We build diesel generating sets and need the alternator for our 400 kW model: a brushless three-phase alternator turned directly by the engine.
The sets stand in plant rooms and open-sided shelters, often where there is no other supply.

1. Output: 500 kVA at power factor 0.8, continuous, 415 V three-phase with neutral, 50 Hz at 1,500 rpm, in air up to 40 °C.
2. Engine: SAE 1 flywheel housing (pilot 511.1 mm, 12 bolts on 530.2 mm) and SAE 14 flywheel (recess 466.7 mm, eight bolts on 438.15 mm, seat 25.4 mm inside the housing face). The crankshaft may carry up to 3.5 kN at the flywheel.
3. Base: shaft 355 mm above two rails, four M16 bolts at 610 x 284 mm. Some older bases have 610 x 500 mm; we must be able to drill for these. The base is open between the rails.
4. Room: 1,500 mm behind the housing face, 850 mm wide, 1,050 mm above the rails. For service another 400 mm are free behind.
5. Mass: at most 1,500 kg, our hoist's limit. It is lifted on a two-leg sling.
6. It must build up its voltage without a battery, and feed a short circuit with at least 2.5 times the rated current for 5 s, so that the breaker trips.
7. It must survive 2,000 rpm for two minutes after a governor fault.
8. Protection IP23 once coupled.
9. It reaches us by truck, uncoupled, with vertical shocks of 2 g. The rotor must neither drop nor turn, and must be freed with hand tools.
10. Load cables, two M12 lugs a phase, arrive on the left, seen from the rear. The rectifier must be within reach without uncoupling the engine.
11. We take 500 a year and aim to pay at most EUR 14,000 each, tooling included.

# The design

**What the brief comes down to**

50 Hz at 1,500 rpm means four poles. 500 kVA at 415 V is 696 A a phase. I estimate 23 kW of losses, so the shaft takes 423 kW / 157 rad/s = 2,690 N m. A short circuit is the hard case for the stator, at an estimated 26 kN m. For the rotor it is the overspeed. I size it for 2,250 rpm, which is 27 % more force than at the 2,000 asked.

**One bearing, with the crankshaft as the other**

A two-bearing machine would need a front shield, a second bearing and an elastic coupling, all in the 170 mm of length that this layout leaves over. The rotor weighs about 490 kg, so its front end puts some 2.4 kN on a crankshaft that may carry 3.5 kN. I therefore leave the front bearing out.

Four spring-steel discs of 1.5 mm join the hub to the flywheel. One 6 mm disc would carry the same torque, but bending stiffness goes with thickness cubed, so it would be 16 times as stiff against misalignment. Eight M20 bolts at 480 N m clamp with about 120 kN each. At a friction of 0.15 on a 97 mm radius they hold 14 kN m, five times the rated torque.

The rear runs in a sealed 6314 ball bearing. Its outer ring sits in an O-ring and has 2 mm to slide as the shaft grows.

**Where the field current comes from**

A small exciter on the shaft feeds the field through six rotating diodes. The regulator that feeds the exciter needs a supply of its own. Taken from the terminals, this would vanish in a short circuit, just when the field is needed. A permanent-magnet generator behind the exciter would do, and there is length for it, but it adds a second magnetic circuit to the price.

I lay an auxiliary winding in eight of the main slots instead. In a short circuit it lives on the field's third harmonic. Two small magnets in the exciter's poles start the build-up without a battery.

**Copper and iron**

The stator has 48 slots, a 390 mm bore and a 460 mm core. Each phase has four parallel paths of 174 A. A conductor of 19 wires of 1.5 mm has 33.6 mm², so it runs at 5.2 A/mm². The coils span 8 of the 12 slots of a pole, which keeps the third harmonic out of the phase voltage and the neutral.

Six copper hoops behind the core join the paths. The coils' tails are crimped to them cold, so these joints bring no flame near the insulation. Core plates are stamped; slot liners are aramid, wedges are pultruded glass.

**Keeping the coils on at 2,250 rpm**

The end of one field coil holds about 3.1 kg of copper, 123 mm out along the pole, and pulls with 21 kN. Three 20 mm square pins share it. At 40.5 mm from the core each sees 7 kN x 40.5 / (20³/6) = about 210 MPa. Its own overhang adds 40 MPa. That calls for quenched and tempered 42CrMo4, which yields at 750 MPa.

The coils' long sides press sideways. Each has 7.1 kg at 84 mm and pushes with 33 kN; two neighbours push the wedges between them outward with 46.5 kN. Five M8 screws take 9.3 kN each, plus 0.9 kN for wedge and screw. Their 12 kN of preload keeps the wedges seated unless the coils settle much, which has to be measured. Laminations hold no thread, so the screws enter a steel bar in a T-slot of the core.

**Frame and air**

A cast frame with 15 mm walls would add some 70 kg to the barrel alone and need a large pattern. At 500 a year, an 8 mm plate rolled to 628 mm and welded to cut rings, ribs and feet is the cheaper way to the price aim. Both end registers and the ribs are bored after welding, in one setting, because the 2 mm air gap depends on them.

Eight ribs hold the core 16 mm off the barrel and leave air passages behind it. Four keys take the short circuit: 26 kN m / 0.29 m / 4 = 22 kN each, on 146 x 3.5 mm, or 44 MPa on the core's plates, which yield at about 300.

The fan sits at the drive end, where the adaptor needs length anyway. It draws air in at the rear and throws it out through six windows. At 1 m³/s, 23 kW warms the air by about 19 K. The adaptor and the end shield are sand-cast grey iron, since their windows, ribs and bosses would take many welded pieces. The fan is cast aluminium.

**The terminal box goes on top**

Hung on the side, the same box would reach 590 mm from the shaft and make the machine about 970 mm wide. On top it stays within the height. It stands on posts and two bearers, clear of the rear cover, which slides off beneath it. Bars of 40 x 10 mm copper carry 696 A at 1.7 A/mm². Their load ends point at a removable plate on the left. The box is laser-cut or punched sheet, folded and powder-coated, so it needs no dies of its own.

**The rotor in transit**

Two steel straps tie the disc pack to the adaptor. Two M8 disc bolts at 35 N m clamp with 22 kN each and hold 6.6 kN by friction. The four M10 strap bolts at 40 N m clamp with 20 kN each and hold 12 kN. The shock load is 7.2 kN, as 2 g add to the weight. The disc bolts would slip, and the rotor could touch the stator: they must become M10, which hold 9 kN at 60 N m. Each disc bolt sits 37 mm inside the line of its strap's two bolts, so each of these takes 2 kN instead of 1.8 kN. At 20 N m friction would hold only 1.5 kN on each; at 40 N m it holds 3 kN.

**Bought parts**

Bearing, keys, circlips, diodes, magnets, crimps, lugs, fuses, droop transformer and screws are catalogue parts.

**Order of assembly**

1. Weld, machine and paint the frame.
2. Wind, connect and impregnate the stator; press it in from the front along its keys.
3. Build the rotor with its fan and hub, balance it, and thread it in from the front.
4. Bolt on shield and adaptor, then fit the exciter and rectifier.
5. Fit discs and straps; draw up the strap bolts with 40 N m.
6. Bolt down the box floor, then connect terminals and regulator.
7. Fit the covers.

**Check against the brief**

1. Output and heating: to be tested.
2. Engine: met. SAE 1 and SAE 14 faces; about 2.4 of 3.5 kN on the crankshaft.
3. Base: met. Shaft height 355 mm, holes at 610 x 284 mm, drill spots for 610 x 500 mm. The outlet guard hangs only 0.5 mm above the rails' plane, so the base must stay open there.
4. Room: met. 1,328 of 1,500 mm behind the housing over the louvres, 753 of 850 mm wide over the guard's angles, 945 of 1,050 mm high.
5. Mass: met by estimate, 1,325 of 1,500 kg; the first machine must be weighed. Two lugs take the sling, with 18 MPa beside each eye at 45°.
6. Build-up and short circuit: to be tested. I expect about 3.1 times the rated current when hot.
7. Overspeed: to be tested. Pins and wedge screws are sized for 2,250 rpm.
8. IP23: no opening is wider than 10 mm, so a finger stays out. Spray at 60° from plumb can fly straight through the slots of the inlet screens and both guard bands. These need hoods before it is tested.
9. Transit: missed until the disc bolts are M10, then to be tested. At 40 N m each strap bolt holds 3 kN against the 2 kN it takes. A screwdriver and a spanner free the guard bands, which cover the strap bolts' nuts; then the straps come off with spanners.
10. Cables and access: met. Each bar's load end has two holes for M12. Four screws free the rear cover, which needs about 250 mm behind the machine to come off.
11. Price: not costed; parts, hours and tooling must be quoted against the EUR 14,000. The welded frame, the single bearing and the auxiliary winding serve it.

One need beyond the brief's list is missed. After a trip the magnets leave about 65 V on open terminals. This can give a shock to anyone who opens the box while the engine still turns, so before release bars, lugs and fuse taps need an insulating cover that keeps fingers out. The model has none. Still to be worked out are its openings for the stator's twelve leads, the load cables and the regulator's wires, and how it comes off when the load is connected. It will hold back some of the bars' heat, which the heating test must include.

One trade-off I accept:
- The winding has six ends, so it can't be reconnected for a higher voltage.

Open before release:
- At half speed the regulator drives the field to about its full-load current, so the set should not idle long while excited. The regulator must lower its voltage with the speed, which the model doesn't show.
- The flat lid may resonate near 25 Hz, the running speed. It needs a stiffener, which isn't in the model yet, and is the first thing to listen for.
- Above about 14 kN m the discs slip on the hub until their bolts bear. How much of a short circuit's 26 kN m reaches them depends on the engine's inertia and needs a torsional calculation for the whole set.

design.py (build123d, millimetres) builds the pieces and their assembly, and ends with product, the parts list, where each made piece names the folder of its shop programs. Its other words: bodies: what moves as one, the first standing still; joins: how the copies of a body hold; joints: a tree, each at 0 in the pose drawn; after: joints that move first; order: each copy with the way it comes from, and how far; show: about six seconds of the product at work; stands: false if it is held, hung or bolted down; mounted: what a wall, door or bench holds; comes_out: pulls right out; part_of: the larger machine; yearly: how many are made in a year; spec: the ratings, loads, sizes and flows of such a product; drives: what moves each axis; tools: tool points with their payload; harnesses: wires and cables with their ends, holds and runs, cut to length; fills: oil, gas, sand, potting or vacuum in a vessel, not drawn. Part 1 of 5:

FILE: design.py
"""Single-bearing brushless three-phase alternator, frame 355: 500 kVA, 415 V, 50 Hz, 1500 rpm.

x runs along the shaft from the engine flange (x = 0) to the rear; a name that ends in _X is such a station.
A name that ends in _Z is a height above the shaft's axis. Angles round the axis count from +y toward +z.
Pieces that lie round the shaft are built along their own z, with their own y upward.
"""
from functools import cache
from math import asin, cos, degrees, dist, pi, radians, sin, sqrt, tan

from build123d import *


H = 355  # shaft height
PRESS, LEAD_IN = 0.1, 1.5  # interference and chamfer of shrunk and pressed seats
SPIGOT_PLAY = 0.12  # of the end housings in the frame

# Screws: a name that ends in _M is a metric thread's size
THREADS = {3: (0.5, 2.5), 5: (0.8, 4.2), 6: (1, 5), 8: (1.25, 6.8), 10: (1.5, 8.5), 12: (1.75, 10.2), 20: (2.5, 17.5)}  # ISO 261 pitch, tap drill
CLEAR = {3: 3.2, 3.5: 3.7, 5: 5.5, 6: 6.6, 8: 9, 10: 11, 12: 13.5, 20: 21}  # ISO 273 clearance holes
LOOSE = {5: 6, 6: 7}  # in folded and rolled covers
FLANGE_BOLT_M, SHIELD_BOLT_M, HUB_BOLT_M, STRAP_BOLT_M, DISC_BOLT_M = 12, 12, 20, 10, 8
BAND_SCREW_M, SCREEN_SCREW_M, COVER_SCREW_M, PANEL_SCREW_M, FLOOR_BOLT_M, EARTH_SCREW_M, EARTH_STUD_M = 6, 6, 6, 5, 10, 8, 12
VEE_SCREW_M, BALANCE_SCREW_M, EXC_BOLT_M, CARRIER_SCREW_M, SINK_SCREW_M, DIODE_STUD_M, STOP_SCREW_M = 8, 8, 8, 6, 5, 6, 6
PILLAR_BOLT_M, BAR_BOLT_M, FUSE_STUD_M, AVR_SCREW_M, COOLER_SCREW_M = 8, 12, 6, 3.5, 3

# Windings, class H: conductors in a slot or turns on a pole, wire, strands in hand, rated amps
RATED_VOLTS, RATED_AMPS, RATED_HZ = 415, 696, 50
MAIN_TURNS, MAIN_WIRE, MAIN_STRANDS = 8, 1.5, 19
AUX_TURNS, AUX_WIRE, AUX_STRANDS, AUX_AMPS = 2, 1.25, 3, 3
FIELD_TURNS, FIELD_STRIP, FIELD_AMPS = 160, (3.75, 2.8), 55  # fourteen layers, with their enamel and resin, build 43
ARM_TURNS, ARM_WIRE, ARM_STRANDS, ARM_AMPS = 10, 1.4, 5, 43
EXC_TURNS, EXC_WIRE, EXC_AMPS = 250, 1.12, 3.5

# Frame
BARREL_R, BARREL_X0, BARREL_X1 = 314, 222, 1070
BARREL_T = 8
BARREL_BORE_R = BARREL_R - BARREL_T
DRAIN_D, DRAIN_XS = 10, (270, 1025)
FLANGE_T, FLANGE_EDGE_R = 28, 6
FLANGE_BORE_R, REGISTER_R, REGISTER_L = 300, 310, 5
FLANGE_BOLT_R, FLANGE_BOLTS = 330, range(-15, 345, 30)
RING_BORE_R, RING_T = 265, 20  # its rim is turned to suit the barrel as rolled
RIB_W, RIB_T, RIB_X, RIB_L = 30, 20, 329, 481
RIB_ANGLES = [22.5 + 45 * k for k in range(8)]
KEYED_RIBS = RIB_ANGLES[3::4]
PLAIN_RIBS = [a for a in RIB_ANGLES if a not in KEYED_RIBS]
STATOR_KEY, STATOR_KEY_DEPTH, STATOR_KEY_PLAY, STATOR_KEY_XS = (14, 9, 160), 5.5, 0.2, (413, 700)  # DIN 6885 A
STOP_W, STOP_T, STOP_R0, STOP_R1, STOP_SCREW_R, STOP_THREAD_L, STOP_HOLE_L = 25, 6, 278, 305, 296.5, 16, 20
FOOT_X, FOOT_L, FOOT_W, FOOT_T, FOOT_EDGE_Y = 540, 565, 88, 13, 335
FOOT_HOLE_D, FOOT_HOLE_Y, FOOT_HOLE_PITCH = 18, 305, 284  # for M16; IEC 60072 frame 355: 610 across
FOOT_MARK_D, FOOT_MARK_DEPTH, FOOT_MARK_PITCH = 6, 0.5, 250  # drill spots for a base to IEC 60072 frame 355 S: 610 x 500
FOOT_HOLES, FOOT_MARKS = [(k * FOOT_HOLE_PITCH / 2, 0, FOOT_T) for k in (-1, 1)], [(k * FOOT_MARK_PITCH, 0, FOOT_T) for k in (-1, 0, 1)]
GUSSET_T, GUSSET_TOP_Z, GUSSET_TIP, GUSSET_SETBACK = 10, -54, 3, 2
WEB_L, WEB_T, WEB_LEAN = 386, 8, 30
EARTH_SCREW_Y, EARTH_SCREW_Z = 306, -273
EYE_X, EYE_T, EYE_OFFSET, EYE_R, EYE_HOLE_D, EYE_DROOP = 624, 15, 252, 40, 45, 2
POST_W, POST_Y, POST_XS = 30, 210, (775, 940, 1045)
POST_THREAD_L, POST_HOLE_L = 20, 26
ANCHOR_X, ANCHOR_W, ANCHOR_T, ANCHOR_L = 1015, 20, 5, 50
POSTS = [(x, side * POST_Y) for side in (-1, 1) for x in POST_XS]
BEARER_T, BEARER_H, BEARER_L, BEARER_BOLT_X = 20, 40, 365, 1270
BEARER_X, BEARER_Y = POST_XS[1] - POST_W / 2, POST_Y + (POST_W + BEARER_T) / 2
FLOOR_BOLTS = POSTS + [(BEARER_BOLT_X, side * BEARER_Y) for side in (-1, 1)]

# Adaptor and outlet guard
ADAPTOR_R, ADAPTOR_FACE_X, ADAPTOR_EDGE_R = 353, 6, 5
ADAPTOR_L = BARREL_X0 - FLANGE_T
ADAPTOR_WALL, CAGE_RIB_T, CAGE_RIB_R, CAGE_RIB_TOE_R, CAST_FILLET = 14, 12, 322, 292, 4
ADAPTOR_BACK_X = ADAPTOR_FACE_X + ADAPTOR_WALL
SAE_SPIGOT_D, SAE_SPIGOT_L, SAE_FACE_R, SAE_BORE_R = 511.1, 6, 292, 244  # SAE J617 No. 1
SAE_BOLT_R, SAE_HOLE_D, SAE_BOLTS = 265.1, 12.5, range(15, 360, 30)  # SAE J617 No. 1
OUTLET_X0, OUTLET_X1, OUTLET_ARC, OUTLETS = 32, 178, 50, range(0, 360, 60)
BAND_X, BAND_W, BAND_T = 20, 174, 1.5
BAND_GAP, BAND_SLIT = 20, 10  # between the angles, and between the bands' ends, where no finger may pass
BAND_R = ADAPTOR_R + BAND_T
SLOT_W, SLOT_PITCH = 10, 12.25
BAND_COLUMNS, BAND_ROWS, BAND_END_ROWS, BAND_PLAIN_ROWS, BAND_SLOT_L, BAND_ROW_STEP = 12, 29, 6, 5, 33, 5.8
ANGLE_T, ANGLE_LEG, ANGLE_REACH, ANGLE_LEAN, BAND_SCREW_OUT, BAND_SCREW_PITCH = 2, 22, 22, 3.7, 13, 138
ANGLE_HEEL_Y = (BAND_R - BAND_GAP / 2 * sin(radians(ANGLE_LEAN))) / cos(radians(ANGLE_LEAN))
BAND_ROW_ANGLES = [90 + BAND_ROW_STEP * (k - (BAND_ROWS - 1) / 2) for k in range(BAND_ROWS)]
UPPER_BAND_ROWS = BAND_ROW_ANGLES[:BAND_END_ROWS] + BAND_ROW_ANGLES[-BAND_END_ROWS:]  # its top is closed against dripping water
UNDER_BAND_ROWS = BAND_ROW_ANGLES[BAND_END_ROWS + BAND_PLAIN_ROWS:-BAND_END_ROWS - BAND_PLAIN_ROWS]  # right under the machine
LOWER_BAND_ROWS = UPPER_BAND_ROWS + UNDER_BAND_ROWS
BAND_MID_X = BAND_X + BAND_W / 2
BAND_SCREWS = [(BAND_MID_X + k * BAND_SCREW_PITCH / 2, side * (ANGLE_HEEL_Y + BAND_SCREW_OUT)) for side in (-1, 1) for k in (-1, 1)]

# Inlet screens and rear cover
SCREEN_X, SCREEN_W, SCREEN_T, SCREEN_DROP, SCREEN_ARC = 885, 180, 1.5, 26, 56
SCREEN_COLUMNS, SCREEN_ROWS, SCREEN_SLOT_L, SCREEN_ROW_STEP = 12, 8, 19.5, 4
SCREEN_SLOT_ANGLES = [SCREEN_ROW_STEP * (k - (SCREEN_ROWS - 1) / 2) for k in range(SCREEN_ROWS)]
SCREEN_SCREW_PITCH, SCREEN_SCREW_ARC, SCREEN_CORNER = 130, 50, 8
SCREEN_ANGLES = (180 + SCREEN_DROP, -SCREEN_DROP)
SCREEN_MID_X = SCREEN_X + SCREEN_W / 2
INLET_W, INLET_ARC, WINDOW_CORNER = 146, 33, 12
COVER_X0, COVER_X1, COVER_T = 1078, 1320, 2
COVER_SCREW_X, COVER_SCREWS = 1092, (15, 165, 240, 300)
COVER_L = COVER_X1 - COVER_X0 - COVER_T
COVER_COLUMNS, COVER_ROWS, COVER_SLOT_X = 14, 12, 1208
COVER_SLOT_ANGLES = [270 + SCREEN_ROW_STEP * (k - (COVER_ROWS - 1) / 2) for k in range(COVER_ROWS)]
COVER_BANKS, COVER_BANK_PITCH = (18, 28, 18), 150  # louvres in each bank

# Terminal box
BOX_X0, BOX_L, BOX_W, BOX_LOW_Z, BOX_TOP_Z, SHEET = 747, 565, 680, 140, 590, 2
BOX_X = BOX_X0 + BOX_L / 2
PANEL_LOW_Z, PANEL_TOP_Z = BOX_LOW_Z + 2 * SHEET, BOX_TOP_Z - SHEET
PANEL_FLANGE, SILL_W = 25, 54
LOUVRE_L, LOUVRE_W, LOUVRE_H, LOUVRE_PITCH = 132, 12, 7.5, 18
LOUVRE_ROWS, LOUVRE_BANK_PITCH, LOUVRE_Z = 8, 236, 478
BOX_LOUVRES = [(LOUVRE_BANK_PITCH * bank, LOUVRE_Z + LOUVRE_PITCH * (k - (LOUVRE_ROWS - 1) / 2)) for bank in (-1, 0, 1) for k in range(LOUVRE_ROWS)]
COVER_LOUVRES = [(COVER_BANK_PITCH * bank, LOUVRE_PITCH * (k - (n - 1) / 2)) for bank, n in enumerate(COVER_BANKS, -1) for k in range(n)]
CORNER_SCREW_IN, CORNER_SCREW_ZS = 12, [166 + 131 * k for k in range(4)]
END_SCREW_PITCH, END_SCREW_Z = 175, 352
PLATE_SCREW_PITCH, PLATE_SCREW_ZS, PLATE_L, PLATE_H = 233, (330, 552), 504, 244
PLATE_Z = sum(PLATE_SCREW_ZS) / 2
OPENING_L, OPENING_H = 440, 190
LID_OVER, LID_DROP = 5, 13
RAIL_L, RAIL_W, RAIL_H = 490, 22, 48
TRIM_H, TRIM_FOOT, TRIM_LIP = 10, 3, 2
FLOOR_Z, FLOOR_T, FLOOR_W, FLOOR_FLANGE, FLOOR_SIDE = 325, 3, 580, 42, 25
FLOOR_RAIL_Z, FLOOR_RAIL_W, FLOOR_RAIL_H = 312, (BOX_W - FLOOR_W) / 2 - SHEET, 34
DECK_Z = FLOOR_Z + FLOOR_T

# Coupling and transit straps
DISC_D, DISC_X, DISC_HOLE_D, DISC_HOLE_R, DISC_HOLES = 466.65, -25.4, 13.5, 438.15 / 2, range(0, 360, 45)  # SAE J620 No. 14
DISCS, DISC_T = 4, 1.5
HUB_BOLT_R, HUB_BOLTS, DISC_PLAY = 97, range(0, 360, 45), 0.06
SPACER_X, SPACER_T, SPACER_CHAMFER = DISC_X + DISCS * DISC_T, 9.4, 1.5
HUB_X, HUB_R, HUB_FLANGE_T, HUB_BOSS_R = SPACER_X + SPACER_T, 120, 35, 80
STRAP_Y0, STRAP_Y1, STRAP_H, STRAP_T = 183, 272, 166, 3
STRAP_BOLT_Y, STRAP_BOLT_Z = SAE_BOLT_R * cos(radians(15)), SAE_BOLT_R * sin(radians(15))
STRAP_ANGLES, STRAP_BOLTS, PACK_BOLTS = (180, 0), (165, 195, 15, -15), (90, 270)
STRAP_SPACER_D, STRAP_SPACER_BORE = 17, CLEAR[STRAP_BOLT_M]

# Stator
CORE_X, CORE_L, CORE_R, BORE_R, SLOTS = 335, 460, 290, 195, 48
MOUTH_W, MOUTH_R, WEDGE_R, SLOT_R0, SLOT_R1 = 4, 196.5, 199.5, 200.5, 238
SLOT_W0, SLOT_W1, SLOT_CORNER = 13.5, 18.5, 2.4
LINER_T, LINER_CUFF, LINER_LAP, LINER_LAP_GAP = 0.4, 8, 8, 0.1
COPPER_R = SLOT_R0 + 2 * LINER_T + LINER_LAP_GAP  # behind the liner's two flaps
SEPARATOR_R, SEPARATOR_T, SEPARATOR_LEG, SEPARATOR_OUT, LAYER_GAP = 221, 0.4, 5, 24, 1
CLAMP_RING_R0, CLAMP_RING_R1, CLAMP_RING_T, SEAM_GROOVE_R = 244, 289, 6, 3
SLOT_STEP, PHASES, GROUP_COILS, GROUP_ANGLES = 360 / SLOTS, "UVW", 4, range(0, 360, 90)
COIL_SPAN = 8 * SLOT_STEP  # two thirds of the pole pitch
TURNS_H, TURNS_W, TURNS_EDGE, COIL_TAIL_D = 16, 14, 2.5, 8.5  # a coil's bundle of wire outside the core
STRAIGHT_L, SLANT_L, SLANT, KNEE_R = 12, 100, 55, 20
LOOP_R, END_TURN_R = SEPARATOR_R + LAYER_GAP / 2, SEPARATOR_R + LAYER_GAP + TURNS_H
END_TURN_L = STRAIGHT_L + SLANT_L + END_TURN_R - LOOP_R
PHASE_PAPER_T, PHASE_PAPER_START, PHASE_PAPER_L = 0.4, STRAIGHT_L + 1, 96
BRACE_W, BRACE_T, REAR_BRACE_W, REAR_BRACE_T, BRACE_OUTS, RESIN_FILM = 18, 3, 7.5, 2, (40, 66), 0.2
HOOP_D, HOOP_R, HOOP_PITCH, HOOP_COAT = 10, 253, 16.5, 0.4  # copper rod under a coat of class H epoxy
HOOP_JOINT, HOOP_PLAY = 0.1, 0.2  # its ends lie in its flag's groove, so many degrees apart, with so much room for the filler
HOOP_XS = [900 - HOOP_PITCH * k for k in range(6)]  # the three phases' line ends, then their star ends
HOOP_PHASES, HOOP_COILS = PHASES[::-1] + PHASES, (-1, 0, 0, -1, -1, 0)  # it takes each group's first or last coil, so that no crimp lies at a flag
GROUP_HANDS = {phase: [("right", "left")[(pole + coil) % 2] for pole in range(len(GROUP_ANGLES))]  # right: clockwise from the first coil, seen from the bore
               for phase, coil in zip(HOOP_PHASES[:len(PHASES)], HOOP_COILS)}
HOOP_MID_X, HOOP_BORE_R = sum(HOOP_XS) / len(HOOP_XS), HOOP_R - HOOP_D / 2
CRIMP_WALL, CRIMP_WEB, CRIMP_SLIT, CRIMP_TAPE = 1.5, 1, 0.5, 1.5
TAIL_R = HOOP_BORE_R - CRIMP_WEB
CRIMP_ARC, CRIMP_WRAP_ARC, TAIL_ARC = 4.5, 5.5, 5  # a coil's tail runs on under its hoop, so many degrees to the middle of its crimp
HOOP_TIE_T, HOOP_TIE_ARC, HOOP_TIES = 0.8, 2, [SLOT_STEP * (k + 1.5) for k in range(0, SLOTS, 3)]  # behind every third tooth
FLAG_ANGLES = [90 + SLOT_STEP * k for k in (-4, -2.5, -1, 1, 2.5, 4)]  # each hoop's flag stands apart from the others
FLAG_R, FLAG_W, FLAG_T, FLAG_H, FLAG_FOOT_W, FLAG_FOOT_T, FLAG_FOOT_H, FLAG_TAPE = HOOP_BORE_R, 42, 20, 32.5, 20, 14, 12.5, 1.5
SOCKET_D, SOCKET_PITCH, SOCKET_DEPTH, SOCKET_H = 17, 22, 15, (FLAG_FOOT_H + FLAG_H) / 2
AUX_SLOTS, AUX_DEPTH, AUX_PAPER_T, AUX_WRAP_T = (1, 11, 13, 23, 25, 35, 37, 47), 1.6, 0.5, 1.5
AUX_END_R, AUX_END_START, AUX_END_L, AUX_WRAP_OVER = 201, 18, 38, 6
AUX_WRAP_R = SEPARATOR_R - TURNS_H - AUX_WRAP_T

# Rotor, sized for an overspeed of 2250 rpm
AIR_GAP, KEY_ANGLE = 2, 90
POLE_ANGLES = [KEY_ANGLE + 90 * k for k in range(4)]
POLE_W, SHOE_W, SHOE_ARC_R = 128, 216, 180
POLE_ROOT, SHOE_UNDER = 80, 148  # from the axis, along the pole
NOTCH_R = (POLE_ROOT + POLE_W / 2) / sqrt(2)  # the flat between two poles
SHOE_CENTRE = BORE_R - AIR_GAP - SHOE_ARC_R
DAMPER_D, DAMPER_HOLE_D, DAMPER_R, DAMPER_ANGLES, DAMPER_PLATE_T = 8, 8.2, 173, (-30, -18, -6, 6, 18, 30), 6
POLE_X, POLE_L = CORE_X - DAMPER_PLATE_T, CORE_L + 2 * DAMPER_PLATE_T
POLE_MID_X, DAMPER_L = CORE_X + CORE_L / 2, POLE_L + 4
INSULATION, END_BLOCK_L, END_BLOCK_R = 1, 12, 10
COIL_BUILD, COIL_FOOT, COIL_H, COLLAR_OVER, END_PLATE_T = 43, 11, 60, 3, 4
SLEEVE_H, COIL_ROOT = SHOE_UNDER - INSULATION - POLE_ROOT, SHOE_UNDER - INSULATION - COIL_H  # the sleeve runs on under the coil
COLLAR_W = INSULATION + COIL_BUILD + COLLAR_OVER
END_PLATE_L = END_BLOCK_L + COLLAR_W
PIN_W, PIN_CORNER, PIN_PITCH, PIN_L = 20, 2, 36, 584  # three share the 20 kN of a coil's end, at 200 MPa, and press on it with 8 MPa
VEE_R0, VEE_R1, VEE_L, VEE_XS = 163, 178, 50, [POLE_MID_X + 95 * k for k in range(-2, 3)]  # each screw takes 9 kN
VEE_APEX, VEE_EDGE, VEE_HOLE_D = (POLE_W / 2 + INSULATION + COIL_BUILD) * sqrt(2), 4, 11  # the flanks of two coils would meet at the apex
VEE_LINER_W, VEE_LINER_L, VEE_SLEEVE_BORE, VEE_SLEEVE_D, VEE_SLEEVE_L = 50, 62, 8.5, 10.5, 64
NUT_BAR_W, NUT_BAR_T, NUT_BAR_L, NUT_BAR_R, NUT_TONGUE_W, NUT_TONGUE_H = 20, 15, CORE_L - 1, 96, 13, 8
NUT_SLOT_W, NUT_SLOT_H, NUT_SLOT_MOUTH = NUT_BAR_W + 0.4, NUT_BAR_T + 2, 14
FAN_X, FAN_R, FAN_W, FAN_HUB_R, FAN_HUB_L = 75, 294, 100, 86, 85
FAN_PAD_R, FAN_PAD_H, FAN_PLATE_T, SHROUD_T, SHROUD_R, BLADES, BLADE_T = 135, 4, 8, 7, 232, 12, 6
BALANCE_R, BALANCE_HOLES, BALANCE_DISC_R, BALANCE_DISC_T = 120, range(0, 360, 30), 135, 12
WEIGHT_D, WEIGHT_T, FAN_WEIGHTS, REAR_WEIGHTS = 25, 8, (60, 90), (90, 120)  # on the keyways' side, which is light; trimmed on the balancing machine

# Shaft
NOSE_X, NOSE_D = -37, 110
FAN_SEAT_D, COLLAR_D, CORE_SEAT_D, NECK_D, ABUTMENT_D, TAIL_D = 120, 136, 120, 100, 84, 60
NECK_X, ABUTMENT_X, TAIL_END_X = 805, 1020, 1255
BEARING_X, BEARING_BORE, BEARING_D, BEARING_W = 1062, 70, 150, 35  # ISO 15: 6314
LEAD_BORE_D, CROSS_HOLE_D, LEAD_HOLE_X, LEAD_ANGLE = 30, 25, 975, KEY_ANGLE - 45
HOSE_BORE, HOSE_R, HOSE_L = 19, 13, 37
COIL_LEAD_X, COIL_LEAD_OFFSET, LEAD_BAND_X = 820, 32, 865
CLEAT_X, CLEAT_R, CLEAT_BORE_R, CLEAT_T = 930, 74, NECK_D / 2 + 0.05, 10
CLEAT_HOLE_R, CLEAT_HOLE_D, CLEAT_HOLES = 61, 9, (8, -8, 172, 188)
LEAD_BORE_L, LEAD_MOUTH = TAIL_END_X - LEAD_HOLE_X + 15, 3
BUSH_L, BUSH_HEAD_D, BUSH_HEAD_T, BUSH_PLAY, BUSH_HOLE_R, BUSH_HOLES = 14, 42, 3, 0.2, 7, (90, 270)
RELIEF_W, RELIEF_DEPTH, RELIEF_R, SHOULDER_R = 4, 0.4, 1.2, 5  # DIN 509 E 1.2 x 0.4 at ground seats
KEYS = {  # DIN 6885 A: width, height, length, depth in the shaft, seat diameter, station of the middle
    "hub": (28, 16, 80, 10, NOSE_D, 30.5),
    "fan": (18, 11, 70, 7, FAN_SEAT_D, 118),  # a light key: the fan takes about 15 N m
    "core": (32, 18, 360, 11, CORE_SEAT_D, POLE_MID_X),
    "exciter": (18, 11, 80, 7, TAIL_D, 1188),
}

# End shield
SHIELD_T, SHIELD_RIM_L, SHIELD_RIM_T = 16, 34, 12
SHIELD_R = BARREL_R - COVER_T - 0.5
SHIELD_BOLT_R, SHIELD_BOLTS = 283, RIB_ANGLES
SHIELD_BOSS_R, END_FLOAT, SPOKE_W, SPOKES, WINDOW_R0, WINDOW_R1 = 95, 2, 56, range(0, 360, 60), 115, 240
SHIELD_RIB_T, SHIELD_EYE_R, SHIELD_LIP_T, SPOT_D, SPOT_DEPTH, SPOKE_TIE_D, SPOKE_TIE_IN = 12, 50, 10, 26, 2, 8, 9
SEAT_R, SEAT_X0, SEAT_X1 = BEARING_D / 2 + 0.01, BEARING_X - 6, BEARING_X + BEARING_W + END_FLOAT  # 150 H7
O_RING_CORD, O_GROOVE_DEPTH, O_GROOVE_W = 3, 2.5, 4
O_GROOVE_X = BEARING_X + (BEARING_W - O_GROOVE_W) / 2

# Exciter and rectifier
EXC_X, EXC_L, EXC_R, EXC_YOKE_R, EXC_BORE_R, EXC_GAP = 1150, 60, 180, 158, 121, 1
EXC_POLES, EXC_POLE_W, EXC_BOLT_R = range(0, 360, 30), 34, 168
EXC_POST_R, EXC_POST_TOP_R, EXC_REGISTER_R, EXC_REGISTER_L, EXC_THREAD_L, EXC_HOLE_L = 174, 16, EXC_R + 0.1, 5, 22, 27
EXC_COIL_R, EXC_COIL_H, EXC_COIL_BUILD, EXC_LINER_T, EXC_LINER_R = 127, 26, 14, 0.5, 2
MAGNET_W, MAGNET_T, MAGNET_R, MAGNET_LIP, MAGNET_PLAY, MAGNET_POLES = 12, 5, 127, 1, 0.2, (0, 180)
EXC_RIVET_D, EXC_RIVETS, RETAINER_W, RETAINER_T, RETAINER_L = 6, EXC_POLES[1::2], 34, 2.5, EXC_L + 10
ARM_SLOTS, ARM_SLOT_W, ARM_SLOT_R0, ARM_SLOT_R1, ARM_END_L = 36, 8, 94, 116, 28
ARM_SLOT_CORNER, ARM_CUFF, ARM_WEDGE_L, ARM_BAND_W, ARM_BAND_T = 2, 4, EXC_L + 6, 18, 2
ARM_COPPER_R = ARM_SLOT_R1 - ARM_SLOT_CORNER
EXC_HUB_X0, EXC_HUB_X1, EXC_SEAT_R, EXC_HUB_R, CARRIER_THREAD_L, CARRIER_HOLE_L = 1135, 1245, 50, 60, 14, 18
CIRCLIPS = {"bearing": (BEARING_X + BEARING_W, 67, 81, 2.5), "exciter": (EXC_HUB_X1, 57, 70, 2)}  # DIN 471: station, groove, outside, thickness
CIRCLIP_PLAY = 0.15
HUB_CLOSING = 0.05  # the exciter hub's bore closes by this when its core is shrunk on
SHAFT_STEPS = [  # diameter, up to, ground
    (NOSE_D, FAN_X, True), (FAN_SEAT_D, FAN_X + FAN_HUB_L, True), (COLLAR_D, POLE_X, False), (CORE_SEAT_D, NECK_X, True), (NECK_D, ABUTMENT_X, False),
    (ABUTMENT_D, BEARING_X, True), (BEARING_BORE + 0.02, EXC_HUB_X0, True), (TAIL_D - HUB_CLOSING, TAIL_END_X, True)]
CARRIER_R, CARRIER_BORE_R, CARRIER_T, CARRIER_SCREW_R, CARRIER_SCREWS = 118, 40, 10, 49, range(45, 360, 90)
SINK_X, SINK_R0, SINK_R1, SINK_T, SINK_GAP = EXC_HUB_X1 + CARRIER_T, 64, 102, 8, 20
DIODE_R, DIODE_LEAD_R, DIODE_H, DIODE_ANGLES = 83, 109, 25, (50, 90, 130)
DIODE_STUD_L, DIODE_POCKET_D, DIODE_LEAD_HOLE_D = 11, 9, CLEAR[SINK_SCREW_M]
SINK_SCREW_R, SINK_SCREWS, SINK_TERMINALS = 74, (32, 148), (15, 165)

# Terminals and regulator
BAR_W, BAR_T, BAR_X, LINK_X, BAR_Z, BAR_HOLE_D = 40, 10, 1050, 1000, 438, CLEAR[BAR_BOLT_M]
BAR_NETS, BAR_YS = ("W", "V", "U", "N", "N", "N"), (160, 100, 40, -40, -100, -160)  # where the leads of each hoop land
LUG_BOLTS = [((LINK_X if net == "N" else BAR_X) + BAR_W / 2, y) for net, y in zip(BAR_NETS, BAR_YS)]  # ahead of the board: these clamp only metal
LOAD_XS, LOAD_END_Y = {"W": 1240, "V": 1180, "U": 1120, "N": LINK_X + 1.5 * BAR_W}, -150  # the load ends point at the gland plate, 190 away
LOAD_HOLES = (20, 60)  # DIN 43673 bar end 40
BAR_BOLT_Y, ARM_BOLT_X, SECOND_BOLT_YS = -50, 1150, {"U": 0, "N": -18}
BAR_FIXINGS = {net: [(x, BAR_BOLT_Y), (x, SECOND_BOLT_YS[net]) if net in SECOND_BOLT_YS else (ARM_BOLT_X, BAR_YS[BAR_NETS.index(net)])]
               for net, x in LOAD_XS.items()}
BAR_BOLTS = sum(BAR_FIXINGS.values(), [])
LUG_PALM_W, LUG_PALM_T, LUG_BARREL_D, LUG_BORE_D, LUG_REACH = 30, 5, 21, 15.5, 60
CT_X, CT_L, CT_W, CT_H = 1091, 28, 70, 60
FUSE_X, FUSE_D, FUSE_H, FUSE_STUD_L, FUSE_TAB_H, FUSE_TAB_L, SENSED = 1110, 18, 68, 9, 54, 8, "UV"
FUSES = {phase: (FUSE_X, BAR_YS[BAR_NETS.index(phase)]) for phase in SENSED}
BOARD_X, BOARD_Y, BOARD_L, BOARD_W, BOARD_T = 1150, 80, 300, 296, 20
BOARD_NOTCH_LS, BOARD_TONGUE_YS = (40, 125), (-18, 22)
PILLAR_D, PILLAR_THREAD_L, PILLAR_HOLE_L, PILLARS = 25, 16, 21, [(1015, 4), (1285, -35), (1150, 210), (1285, 210)]
PILLAR_H, BRACKET_T = BAR_Z - BOARD_T - DECK_Z, 3
LEAD_RUN = 56  # a main lead leaves its flag along the shaft, and rises so far behind its hoop
THROAT_X, THROAT_L, THROAT_W, THROAT_CORNER = HOOP_MID_X + LEAD_RUN, 120, 380, 15  # in the box's floor
LEAD_WINDOW_X, LEAD_WINDOW_L, LEAD_WINDOW_ARC = 905, 150, 72  # in the barrel
LEAD_HOLE_D, GROMMET_T, GROMMET_LIP, GROMMET_H = 16.5, 2.5, 1.5, 18
LEADS = [(x + LEAD_RUN, y + row * SOCKET_PITCH / 2) for row in (-1, 1) for x, y in zip(HOOP_XS, BAR_YS)]  # to the upper lugs, then to the lower
LEAD_SLACK, BEND_SLACK = 1.03, 1.035  # below the grommet, and above it
EARTH_STUD_X, EARTH_STUD_Y = 1260, -200
AVR_X, BRACKET_Y, AVR_Z = 930, 239, 440
MOUNT_D, MOUNT_H, MOUNT_STUD_L, MOUNT_THREAD_L = 12.5, 20, 10, 6
AVR_Y = BRACKET_Y + MOUNT_H
AVR_L, AVR_W, AVR_BOARD_T, AVR_CORNER, AVR_HOLE_IN = 140, 140, 1.6, 2, 6
CASE_WALL, CASE_H, CASE_BOSS_H, CASE_EAR_PITCH, CASE_EAR_RISE = 2.5, 24, 11, 168, 70
CASE_EARS = [(i * CASE_EAR_PITCH / 2, j * CASE_EAR_RISE / 2) for i in (-1, 1) for j in (-1, 1)]
COOLER_U, COOLER_V, COOLER_L, COOLER_W, COOLER_H = 48, 7, 54, 20, 35  # the heat sink; u and v run along and up the board
COOLER_WEB, COOLER_FOOT, FINS, FIN_T, FIN_PITCH = 5, 4, 5, 1.5, 6
COOLER_SCREWS = [(COOLER_U + 12, COOLER_V + k * 20) for k in (-1, 1)]
PACKAGE_W, PACKAGE_H, PACKAGE_T, PACKAGE_LIFT, PACKAGE_HOLE_H, LEG_PITCH, LEG_IN, PAD_T = 15.9, 21, 5, 4.4, 19.2, 5.45, 2.7, 0.3  # JEDEC TO-247
PACKAGE_VS = TRANSISTOR_V, FREEWHEEL_V = COOLER_V + 13, COOLER_V - 13
LEG_U = COOLER_U - PAD_T - LEG_IN
AVR_BRACKET_L, AVR_FOOT_W, AVR_FOOT_PITCH, AVR_FOOT_OUTS = 230, 47, 176, (12, 35)
STAY_PITCH, STAY_H, STAY_TIP = 200, 160, 6  # the bracket's gussets
AVR_INNER_HOLES = [(-13, -23), (-26, 21), (62, -28)]  # by the capacitors, the plugs and the heat sink
AVR_HOLES = [(i * (AVR_L / 2 - AVR_HOLE_IN), j * (AVR_W / 2 - AVR_HOLE_IN)) for i in (-1, 1) for j in (-1, 1)] + AVR_INNER_HOLES
AVR_FEET = [(AVR_X + k * AVR_FOOT_PITCH / 2, BRACKET_Y + out) for k in (-1, 1) for out in AVR_FOOT_OUTS]
CONTROL_HOLE_X, CONTROL_HOLE_D = HOOP_XS[0] + LEAD_RUN, 8  # auxiliary and exciter leads pass the grommet here
LACING_X = CORE_X + CORE_L + END_TURN_L + 4  # and are laced to a coil's loop here
TIE_HOLE_D, TIE_HOLE_PITCH, TIE_HOLE_IN, BUNDLE_R = 6, 14, 8, 4.5
FLOOR_TIES, BRACKET_TIE_ZS = [(1005, 60), (1050, 145)], (400, 485)
PLUG_X, PLUG_R, PLUG_ANGLE = 1150, 190, 78  # the exciter's plug lies on its core

HEXAGONS = {5: (8, 3.5, 4.7), 6: (10, 4, 5.2), 8: (13, 5.3, 6.8), 10: (16, 6.4, 8.4), 12: (18, 7.5, 10.8), 20: (30, 12.5, 18)}  # flats, head, nut
PAN_HEADS = {3: (5.6, 2.4), 3.5: (6.6, 2.9), 5: (9.5, 3.7), 6: (12, 4.6)}
WASHERS = {6: (6.4, 12, 1.6), 8: (8.4, 16, 1.6), 10: (10.5, 20, 2), 12: (13, 24, 2.5), 20: (21, 37, 3), "disc": (8.4, 21, 4),
           "wide": (6.4, 18, 1.6), "conical": (13, 29, 3), "wedge": (8.4, 18, 2)}
WASHER_T = {size: t for size, (_, _, t) in WASHERS.items()}
CLINCH_HOLE_D, RIVET_HEAD, FLANGE_HEAD = 6.4, (5.25, 3.6), (11.8, 1, 5.4)
PANEL_SCREW_L = 10

UP = (Align.CENTER, Align.CENTER, Align.MIN)
DOWN = (Align.CENTER, Align.CENTER, Align.MAX)


def polar(r, angle):
    return r * cos(radians(angle)), r * sin(radians(angle))


def chord(r, offset):
    """Half the chord of a circle at that offset from its centre."""
    return sqrt(r * r - offset * offset)


def mirrored(half):
    """An outline from its half above the x axis."""
    return [(x, -y) for x, y in half] + half[::-1]


def annulus(outer_r, inner_r, z=0):
    with BuildSketch(Plane.XY.offset(z)) as s:
        Circle(outer_r)
        Circle(inner_r, mode=Mode.SUBTRACT)
    return s.sketch


def section(points, plane=Plane.XZ):
    """A closed outline of (u, v) or (u, v, corner radius); on the usual plane it is a half section (r, z)."""
    with BuildSketch(plane) as s:
        with BuildLine():
            Polyline([p[:2] for p in points], close=True)
        make_face()
        for u, v, r in (p for p in points if len(p) == 3):
            fillet(s.vertices().sort_by_distance((u, v, 0))[0], r)
    return s.sketch


def channel(width, height, t, plane):
    """A folded U, its back on v = 0, bent at a radius of one thickness."""
    u = width / 2
    return section([(-u, height), (-u, 0, 2 * t), (u, 0, 2 * t), (u, height), (u - t, height), (u - t, t, t), (t - u, t, t), (t - u, height)], plane)


def angle_section(along_u, along_v, t, plane):
    """A folded L, its heel at the origin, bent at a radius of one thickness."""
    return section([(0, along_v), (0, 0, 2 * t), (along_u, 0), (along_u, t), (t, t, t), (t, along_v)], plane)


def rounded(length, width, r, plane=Plane.XY):
    with BuildSketch(plane) as s:
        RectangleRounded(length, width, r)
    return s.sketch


def wall_plane(r, angle, z):
    """Tangent to a round piece: its x along the axis, its z outward."""
    return Plane((*polar(r, angle), z), x_dir=(0, 0, 1), z_dir=(*polar(1, angle), 0))


def drill(places, d, depth):
    """Holes into the piece that is being built, against each place's z."""
    with Locations(*places):
        Cylinder(d / 2, depth, align=DOWN, mode=Mode.SUBTRACT)


def tap(places, size, length, depth=None):
    """Threads, drawn at their major diameter; in a blind hole the tap drill goes on to that depth."""
    drill(places, size, length)
    if depth:
        drill(places, THREADS[size][1], depth)


def bolt_circle(r, angles, z):
    return [(*polar(r, a), z) for a in angles]


def slot_grid(r, angles, z, columns, length):
    """Rows of punched slots through a rolled sheet of outer radius r."""
    with Locations(*[wall_plane(r, a, z) for a in angles]):
        with GridLocations(SLOT_PITCH, 0, columns, 1):
            Box(SLOT_W, length, 8, mode=Mode.SUBTRACT)


def rolled_window(r, t, angle, arc, z, width, corner):
    """The room of a window in a round wall of outer radius r: its sides point to the axis."""
    with BuildPart() as p:
        with BuildSketch(Plane.XZ.rotated((0, 0, angle - arc / 2))):
            with Locations((r - t / 2, z)):
                Rectangle(t + 2, width)
        revolve(axis=Axis.Z, revolution_arc=arc)
        fillet(p.edges().sort_by(SortBy.LENGTH)[:4], corner)
    return p.part


def keyway(key):
    """Width of a DIN 6885 keyway in a hub, and its floor's distance from the axis."""
    width, height, _, depth, seat_d, _ = KEYS[key]
    return width, seat_d / 2 + height - depth + 0.4


def keyed_bore(key, length, fit=-PRESS):
    """A bore from z = 0 with its keyway toward +x."""
    width, floor = keyway(key)
    with BuildSketch() as s:
        Circle((KEYS[key][4] + fit) / 2)
        Rectangle(floor, width, align=(Align.MIN, Align.CENTER))
    extrude(s.sketch, length, mode=Mode.SUBTRACT)


def louvres(places, t):
    """Hoods that open toward -y, pressed out of a sheet whose outer face is z = 0."""
    with BuildPart() as hood:  # the louvre tool's hood is flat, not rounded
        extrude(section([(-LOUVRE_W / 2, 0), (LOUVRE_W / 2, 0), (-LOUVRE_W / 2, LOUVRE_H)], Plane.YZ), LOUVRE_L / 2, both=True)
        ridge = LOUVRE_L / 2 - LOUVRE_H
        extrude(section([(-LOUVRE_L / 2, 0), (LOUVRE_L / 2, 0), (ridge, LOUVRE_H), (-ridge, LOUVRE_H)]), LOUVRE_W, both=True, mode=Mode.INTERSECT)
    with Locations(*places):
        add(hood.part)
    with Locations(*[(x, y, -t) for x, y in places]):
        add(hood.part, mode=Mode.SUBTRACT)


# ---- Frame ----

BARREL_WINDOWS = [*[(a, INLET_ARC, SCREEN_MID_X, INLET_W) for a in SCREEN_ANGLES],
                  (90, LEAD_WINDOW_ARC, LEAD_WINDOW_X, LEAD_WINDOW_L)]  # air in, leads out


def make_barrel():
    with BuildPart() as p:
        extrude(annulus(BARREL_R, BARREL_BORE_R), BARREL_X1 - BARREL_X0)
        for angle, arc, x, width in BARREL_WINDOWS:
            add(rolled_window(BARREL_R, BARREL_T, angle, arc, x - BARREL_X0, width, WINDOW_CORNER), mode=Mode.SUBTRACT)
        for angle in SCREEN_ANGLES:
            tap(screen_screw_places(BARREL_R + 1, angle, SCREEN_MID_X - BARREL_X0), SCREEN_SCREW_M, BARREL_T + 2)
        drill([wall_plane(BARREL_R + 1, 270, x - BARREL_X0) for x in DRAIN_XS], DRAIN_D, BARREL_T + 2)  # condensate drains
    return p.part


def screen_screw_places(r, angle, z):
    return [wall_plane(r, angle + i * SCREEN_SCREW_ARC / 2, z + j * SCREEN_SCREW_PITCH / 2) for i in (-1, 1) for j in (-1, 1)]


def make_drive_flange():
    recess = REGISTER_L + 1
    with BuildPart() as p:
        revolve(section([(REGISTER_R + 1, 0), (ADAPTOR_R, 0), (ADAPTOR_R, FLANGE_T, FLANGE_EDGE_R), (FLANGE_BORE_R, FLANGE_T),
                         (FLANGE_BORE_R, recess), (REGISTER_R, recess), (REGISTER_R, 1)]), Axis.Z)
        tap(bolt_circle(FLANGE_BOLT_R, FLANGE_BOLTS, FLANGE_T), FLANGE_BOLT_M, FLANGE_T)
    return p.part


def make_rear_ring():
    with BuildPart() as p:
        extrude(annulus(BARREL_BORE_R, RING_BORE_R), RING_T)
        chamfer(p.edges().group_by(Axis.Z)[-1].sort_by(SortBy.RADIUS)[0], 1)
        tap(bolt_circle(SHIELD_BOLT_R, SHIELD_BOLTS, RING_T), SHIELD_BOLT_M, RING_T)
    return p.part


def rib_bore():
    """The ribs are bored in the frame, from a lead-in up to a shoulder for the core."""
    return [(CORE_R + 1, 0), (CORE_R, CORE_X - RIB_X), (CORE_R, CORE_X + CORE_L + CLAMP_RING_T - RIB_X)]


def bored_rib():
    with BuildPart() as p:
        with Locations((chord(BARREL_BORE_R, RIB_W / 2) - RIB_T / 2, 0)):
            Box(RIB_T, RIB_W, RIB_L, align=UP)
        revolve(section([(0, 0), *rib_bore(), (0, rib_bore()[-1][1])], Plane.YZ), Axis.Z, mode=Mode.SUBTRACT)
    return p.part


def stop_screw_place():
    return Plane((STOP_SCREW_R, 0, 0), z_dir=(0, 0, -1))


def make_core_rib():
    with BuildPart() as p:
        add(bored_rib())
        tap([stop_screw_place()], STOP_SCREW_M, STOP_THREAD_L, STOP_HOLE_L)
    return p.part


def make_keyed_rib():  # two of them hold the 26 kN m of a short circuit, with 45 MPa on their keys; the front keys lead the core in
    width, _, length = STATOR_KEY
    with BuildPart() as p:
        add(bored_rib())
        with BuildSketch(*[wall_plane(CORE_R + STATOR_KEY_DEPTH, 0, x - RIB_X) for x in STATOR_KEY_XS]):
            SlotOverall(length, width)
        extrude(amount=-RIB_T, mode=Mode.SUBTRACT)
    return p.part


def make_core_stop():  # on a rib's end, it keeps the core against the ribs' shoulders; its origin is its hole
    with BuildPart() as p:
        with Locations((0, STOP_R0 - STOP_SCREW_R)):
            Box(STOP_W, STOP_R1 - STOP_R0, STOP_T, align=(Align.CENTER, Align.MIN, Align.MIN))
        drill([(0, 0, STOP_T)], CLEAR[STOP_SCREW_M], STOP_T)
    return p.part


def make_foot():
    """Its origin lies on the sole, midway between the holes; +y is outward."""
    with BuildPart() as p:
        with BuildSketch():
            with Locations((0, FOOT_EDGE_Y - FOOT_HOLE_Y - FOOT_W / 2)):
                RectangleRounded(FOOT_L, FOOT_W, 2)
        extrude(amount=FOOT_T)
        drill(FOOT_HOLES, FOOT_HOLE_D, FOOT_T)
        drill(FOOT_MARKS, FOOT_MARK_D, FOOT_MARK_DEPTH)
    return p.part


def web_line(y):
    """From y on the foot, leaning inward, to where it meets the barrel."""
    z, (dy, dz) = FOOT_T - H, polar(1, 90 + WEB_LEAN)
    along = -(y * dy + z * dz)
    reach = along - sqrt(along ** 2 - y * y - z * z + BARREL_R ** 2)
    return (y, z), (y + reach * dy, z + reach * dz)


def make_rear_gusset():
    heel, top = web_line(FOOT_EDGE_Y - FOOT_W)
    tip = chord(BARREL_R, GUSSET_TOP_Z) + GUSSET_TIP
    with BuildPart() as p:
        outline = [heel, (FOOT_EDGE_Y - GUSSET_SETBACK, heel[1]), (tip, GUSSET_TOP_Z), (top[0], GUSSET_TOP_Z), top]
        extrude(section(outline, Plane.XY), GUSSET_T / 2, both=True)
        Cylinder(BARREL_R, GUSSET_T, mode=Mode.SUBTRACT)
    return p.part


def make_front_gusset():
    with BuildPart() as p:
        add(make_rear_gusset())
        tap([(EARTH_SCREW_Y, EARTH_SCREW_Z, GUSSET_T / 2)], EARTH_SCREW_M, GUSSET_T)
    return p.part


def web_outline():
    """Bevelled to stand on the foot; its square upper edge meets the barrel."""
    inner_foot, inner_top = web_line(FOOT_EDGE_Y - FOOT_W)
    outer_foot, _ = web_line(FOOT_EDGE_Y - FOOT_W + WEB_T / cos(radians(WEB_LEAN)))
    du, dv = polar(WEB_T, WEB_LEAN)
    return [inner_foot, outer_foot, (inner_top[0] + du, inner_top[1] + dv), inner_top]


def make_foot_web():
    with BuildPart() as p:
        extrude(section(web_outline(), Plane.XY), WEB_L / 2, both=True)
    return p.part


def make_lifting_lug():
    edge = EYE_OFFSET + EYE_R
    toe = chord(BARREL_R, edge - 3)
    with BuildPart() as p:
        extrude(section([(toe, toe), (edge, toe), (edge, edge, EYE_R), (toe, edge)], Plane.XY), EYE_T, dir=(0, 0, 1))
        Cylinder(BARREL_R, EYE_T, align=UP, mode=Mode.SUBTRACT)
        drill([(EYE_OFFSET, EYE_OFFSET, EYE_T)], EYE_HOLE_D, EYE_T)
    return p.part


def make_box_post():  # square bar, mitred to the barrel; its top is z = 0 and +y is outward
    length, fall = FLOOR_Z - chord(BARREL_R, POST_Y), POST_W / 2 * tan(asin(POST_Y / BARREL_R))
    with BuildPart() as p:
        outline = [(-POST_W / 2, 0), (-POST_W / 2, fall - length), (POST_W / 2, -fall - length), (POST_W / 2, 0)]
        extrude(section(outline, Plane.YZ), POST_W / 2, both=True)
        tap([(0, 0, 0)], FLOOR_BOLT_M, POST_THREAD_L, POST_HOLE_L)
    return p.part


def make_box_bearer():  # welded to two posts, it carries the box's rear clear of the cover; its top is z = 0
    with BuildPart() as p:
        Box(BEARER_L, BEARER_T, BEARER_H, align=(Align.MIN, Align.CENTER, Align.MAX))
        tap([(BEARER_BOLT_X - BEARER_X, 0, 0)], FLOOR_BOLT_M, POST_THREAD_L, POST_HOLE_L)
    return p.part


def make_lead_anchor():  # hangs from the barrel and keeps the exciter leads off the rotor
    with BuildPart() as p:
        Box(ANCHOR_W, ANCHOR_T, ANCHOR_L, align=DOWN)
        drill([anchor_eye()], TIE_HOLE_D, ANCHOR_T)
    return p.part


def anchor_eye():
    return Plane((0, ANCHOR_T / 2, TIE_HOLE_IN - ANCHOR_L), z_dir=(0, 1, 0))

# ---- End housings and guards ----

def engine_spigot():
    r = SAE_SPIGOT_D / 2
    return [(SAE_BORE_R, -SAE_SPIGOT_L), (r - 1, -SAE_SPIGOT_L), (r, 1 - SAE_SPIGOT_L), (r, 0), (SAE_FACE_R, 0)]


def frame_spigot():
    r, end = REGISTER_R - SPIGOT_PLAY / 2, ADAPTOR_L + REGISTER_L
    return [(ADAPTOR_R, ADAPTOR_L), (r, ADAPTOR_L), (r, end - 1), (r - 1, end), (FLANGE_BORE_R, end)]


def adaptor_room():
    """The cored room round the fan and its windows; a rib backs each bar between them."""
    rim_r, back = ADAPTOR_R - ADAPTOR_WALL, ADAPTOR_BACK_X
    rib = [(CAGE_RIB_TOE_R, back - 1), (ADAPTOR_R, back - 1), (ADAPTOR_R, OUTLET_X1 + 1), (CAGE_RIB_R, OUTLET_X1 + 1), (CAGE_RIB_R, FAN_X - 10, 40)]
    with BuildPart() as p:
        revolve(section([(0, back), (rim_r, back, 8), (rim_r, OUTLET_X1, 6), (0, OUTLET_X1)]), Axis.Z)
        extrude([section(rib, Plane.XZ.rotated((0, 0, a + 30))).face() for a in OUTLETS], CAGE_RIB_T / 2, both=True, mode=Mode.SUBTRACT)
        fillet(p.edges(Select.NEW), CAST_FILLET)
        with PolarLocations(0, len(OUTLETS)):
            add(rolled_window(ADAPTOR_R + 10, ADAPTOR_WALL + 20, 0, OUTLET_ARC, (OUTLET_X0 + OUTLET_X1) / 2, OUTLET_X1 - OUTLET_X0, 10))
    return p.part


def make_adaptor():
    with BuildPart() as p:
        revolve(section([*engine_spigot(), (SAE_FACE_R + 1, ADAPTOR_FACE_X, 3), (ADAPTOR_R, ADAPTOR_FACE_X, ADAPTOR_EDGE_R), *frame_spigot(),
                         (FLANGE_BORE_R, FAN_X), (SAE_BORE_R, FAN_X)]), Axis.Z)
        add(adaptor_room(), mode=Mode.SUBTRACT)
        drill(bolt_circle(SAE_BOLT_R, SAE_BOLTS, ADAPTOR_BACK_X), SAE_HOLE_D, ADAPTOR_BACK_X)
        drill(bolt_circle(FLANGE_BOLT_R, FLANGE_BOLTS, ADAPTOR_L), CLEAR[FLANGE_BOLT_M], ADAPTOR_L - OUTLET_X1)
    return p.part


def beside_spoke(offset):
    """A place that far into the top window from its spoke."""
    along, across = polar(WINDOW_R1 - 30, SPOKES[1]), polar(SPOKE_W / 2 + offset, SPOKES[1] + 90)
    return along[0] + across[0], along[1] + across[1]


def shield_spigot():
    r = RING_BORE_R - SPIGOT_PLAY / 2
    return [(r - 13, -REGISTER_L), (r - 1, -REGISTER_L), (r, 1 - REGISTER_L), (r, 0), (SHIELD_R, 0)]


def shield_rim():
    return [(SHIELD_R, SHIELD_RIM_L - 3), (SHIELD_R - 1.5, SHIELD_RIM_L)]


def bearing_seat():
    mouth, floor = SEAT_X0 - BARREL_X1, SEAT_X1 - BARREL_X1
    return [(SHIELD_EYE_R, floor + SHIELD_LIP_T), (SHIELD_EYE_R, floor), (SEAT_R, floor), (SEAT_R, mouth + 3), (SEAT_R + 1.5, mouth)]


def shield_body(rim, bore):
    """Boss, ribbed spokes and the exciter's posts, between the half sections of rim and bore."""
    mouth, top, inner_r = SEAT_X0 - BARREL_X1, SEAT_X1 - BARREL_X1 + SHIELD_LIP_T, SHIELD_R - SHIELD_RIM_T
    rib = [(SHIELD_BOSS_R - 8, 1), (WINDOW_R1 + 25, 1), (WINDOW_R1 + 15, SHIELD_T + 10, 4), (SHIELD_BOSS_R - 8, top - 6)]
    with BuildPart() as p:
        revolve(section([(SHIELD_BOSS_R, mouth, 2), (SHIELD_BOSS_R + 1, 0, 5), (RING_BORE_R - 14, 0, 3), *rim, (inner_r + 0.5, SHIELD_RIM_L),
                         (inner_r, SHIELD_T, 3), (SHIELD_BOSS_R + 1, SHIELD_T, 6), (SHIELD_BOSS_R, top, 2), *bore], Plane.YZ), Axis.Z)
        with BuildPart(mode=Mode.PRIVATE) as spine:
            extrude(section(rib), SHIELD_RIB_T / 2, both=True)
            draft(spine.faces().filter_by(Axis.Y), Plane.XY.offset(SHIELD_T), 2)
            with Locations((EXC_POST_R, 0, 1)):
                Cone(EXC_POST_TOP_R + 3, EXC_POST_TOP_R, EXC_X + EXC_REGISTER_L - BARREL_X1 - 1, align=UP)
        with PolarLocations(0, len(SPOKES)):
            add(spine.part)
        fillet(p.edges(Select.NEW), 3)
        with BuildSketch() as windows:
            Circle(WINDOW_R1)
            Circle(WINDOW_R0, mode=Mode.SUBTRACT)
            with PolarLocations(WINDOW_R1 / 2 + 10, len(SPOKES)):
                Rectangle(WINDOW_R1, SPOKE_W, mode=Mode.SUBTRACT)
            fillet(windows.vertices(), 15)
        extrude(amount=SHIELD_T, taper=-2, mode=Mode.SUBTRACT)
    return p.part


def make_end_shield():  # z = 0 lies on the barrel's end
    post = EXC_X - BARREL_X1
    with BuildPart() as p:
        add(shield_body(shield_spigot() + shield_rim(), bearing_seat()))
        drill([(0, 0, post + EXC_REGISTER_L)], 2 * EXC_REGISTER_R, EXC_REGISTER_L)  # the exciter stator's register
        extrude(annulus(SEAT_R + O_GROOVE_DEPTH, SEAT_R - 1, O_GROOVE_X - BARREL_X1), O_GROOVE_W, mode=Mode.SUBTRACT)
        tap(bolt_circle(EXC_BOLT_R, SPOKES, post), EXC_BOLT_M, EXC_THREAD_L, EXC_HOLE_L)
        drill(bolt_circle(SHIELD_BOLT_R, SHIELD_BOLTS, SHIELD_T), CLEAR[SHIELD_BOLT_M], SHIELD_T)
        drill(bolt_circle(SHIELD_BOLT_R, SHIELD_BOLTS, SHIELD_T + 1), SPOT_D, SPOT_DEPTH + 1)
        drill([(*beside_spoke(-SPOKE_TIE_IN), SHIELD_T)], SPOKE_TIE_D, SHIELD_T)  # for the tie of the exciter leads
        tap([wall_plane(SHIELD_R + 1, a, COVER_SCREW_X - BARREL_X1) for a in COVER_SCREWS], COVER_SCREW_M, SHIELD_RIM_T + 2)
    return p.part


def guard_band(rows):
    with BuildPart() as p:
        extrude(annulus(BAND_R, ADAPTOR_R), BAND_W)
        split(bisect_by=Plane.ZX.offset(BAND_SLIT / 2))
        slot_grid(BAND_R, rows, BAND_W / 2, BAND_COLUMNS, BAND_SLOT_L)
    return p.part


def make_guard_band():
    return guard_band(UPPER_BAND_ROWS)


def make_lower_guard_band():
    return guard_band(LOWER_BAND_ROWS)


def make_guard_angle():
    """Its heel is the origin; the leg along +y is spot-welded to the band."""
    (u, v), (du, dv) = polar(ANGLE_LEG, 90 + ANGLE_LEAN), polar(ANGLE_T, ANGLE_LEAN)
    inside = (ANGLE_T * tan(radians(45 - ANGLE_LEAN / 2)), ANGLE_T, ANGLE_T)
    with BuildPart() as p:
        outline = [(u, v), (0, 0, 2 * ANGLE_T), (ANGLE_REACH, 0), (ANGLE_REACH, ANGLE_T), inside, (u + du, v + dv)]
        extrude(section(outline, Plane.XY), BAND_W / 2, both=True)
        drill([Plane((BAND_SCREW_OUT, ANGLE_T, k * BAND_SCREW_PITCH / 2), z_dir=(0, 1, 0)) for k in (-1, 1)], CLEAR[BAND_SCREW_M], ANGLE_T)
    return p.part


def make_inlet_screen():
    outer_r = BARREL_R + SCREEN_T
    with BuildPart() as p:
        extrude(annulus(outer_r, BARREL_R).rotate(Axis.Z, 180), SCREEN_W, both=True)
        add(rolled_window(outer_r, SCREEN_T, 0, SCREEN_ARC, 0, SCREEN_W, SCREEN_CORNER), mode=Mode.INTERSECT)
        slot_grid(outer_r, SCREEN_SLOT_ANGLES, 0, SCREEN_COLUMNS, SCREEN_SLOT_L)
        drill(screen_screw_places(outer_r + 1, 0, 0), CLEAR[SCREEN_SCREW_M], SCREEN_T + 2)
    return p.part
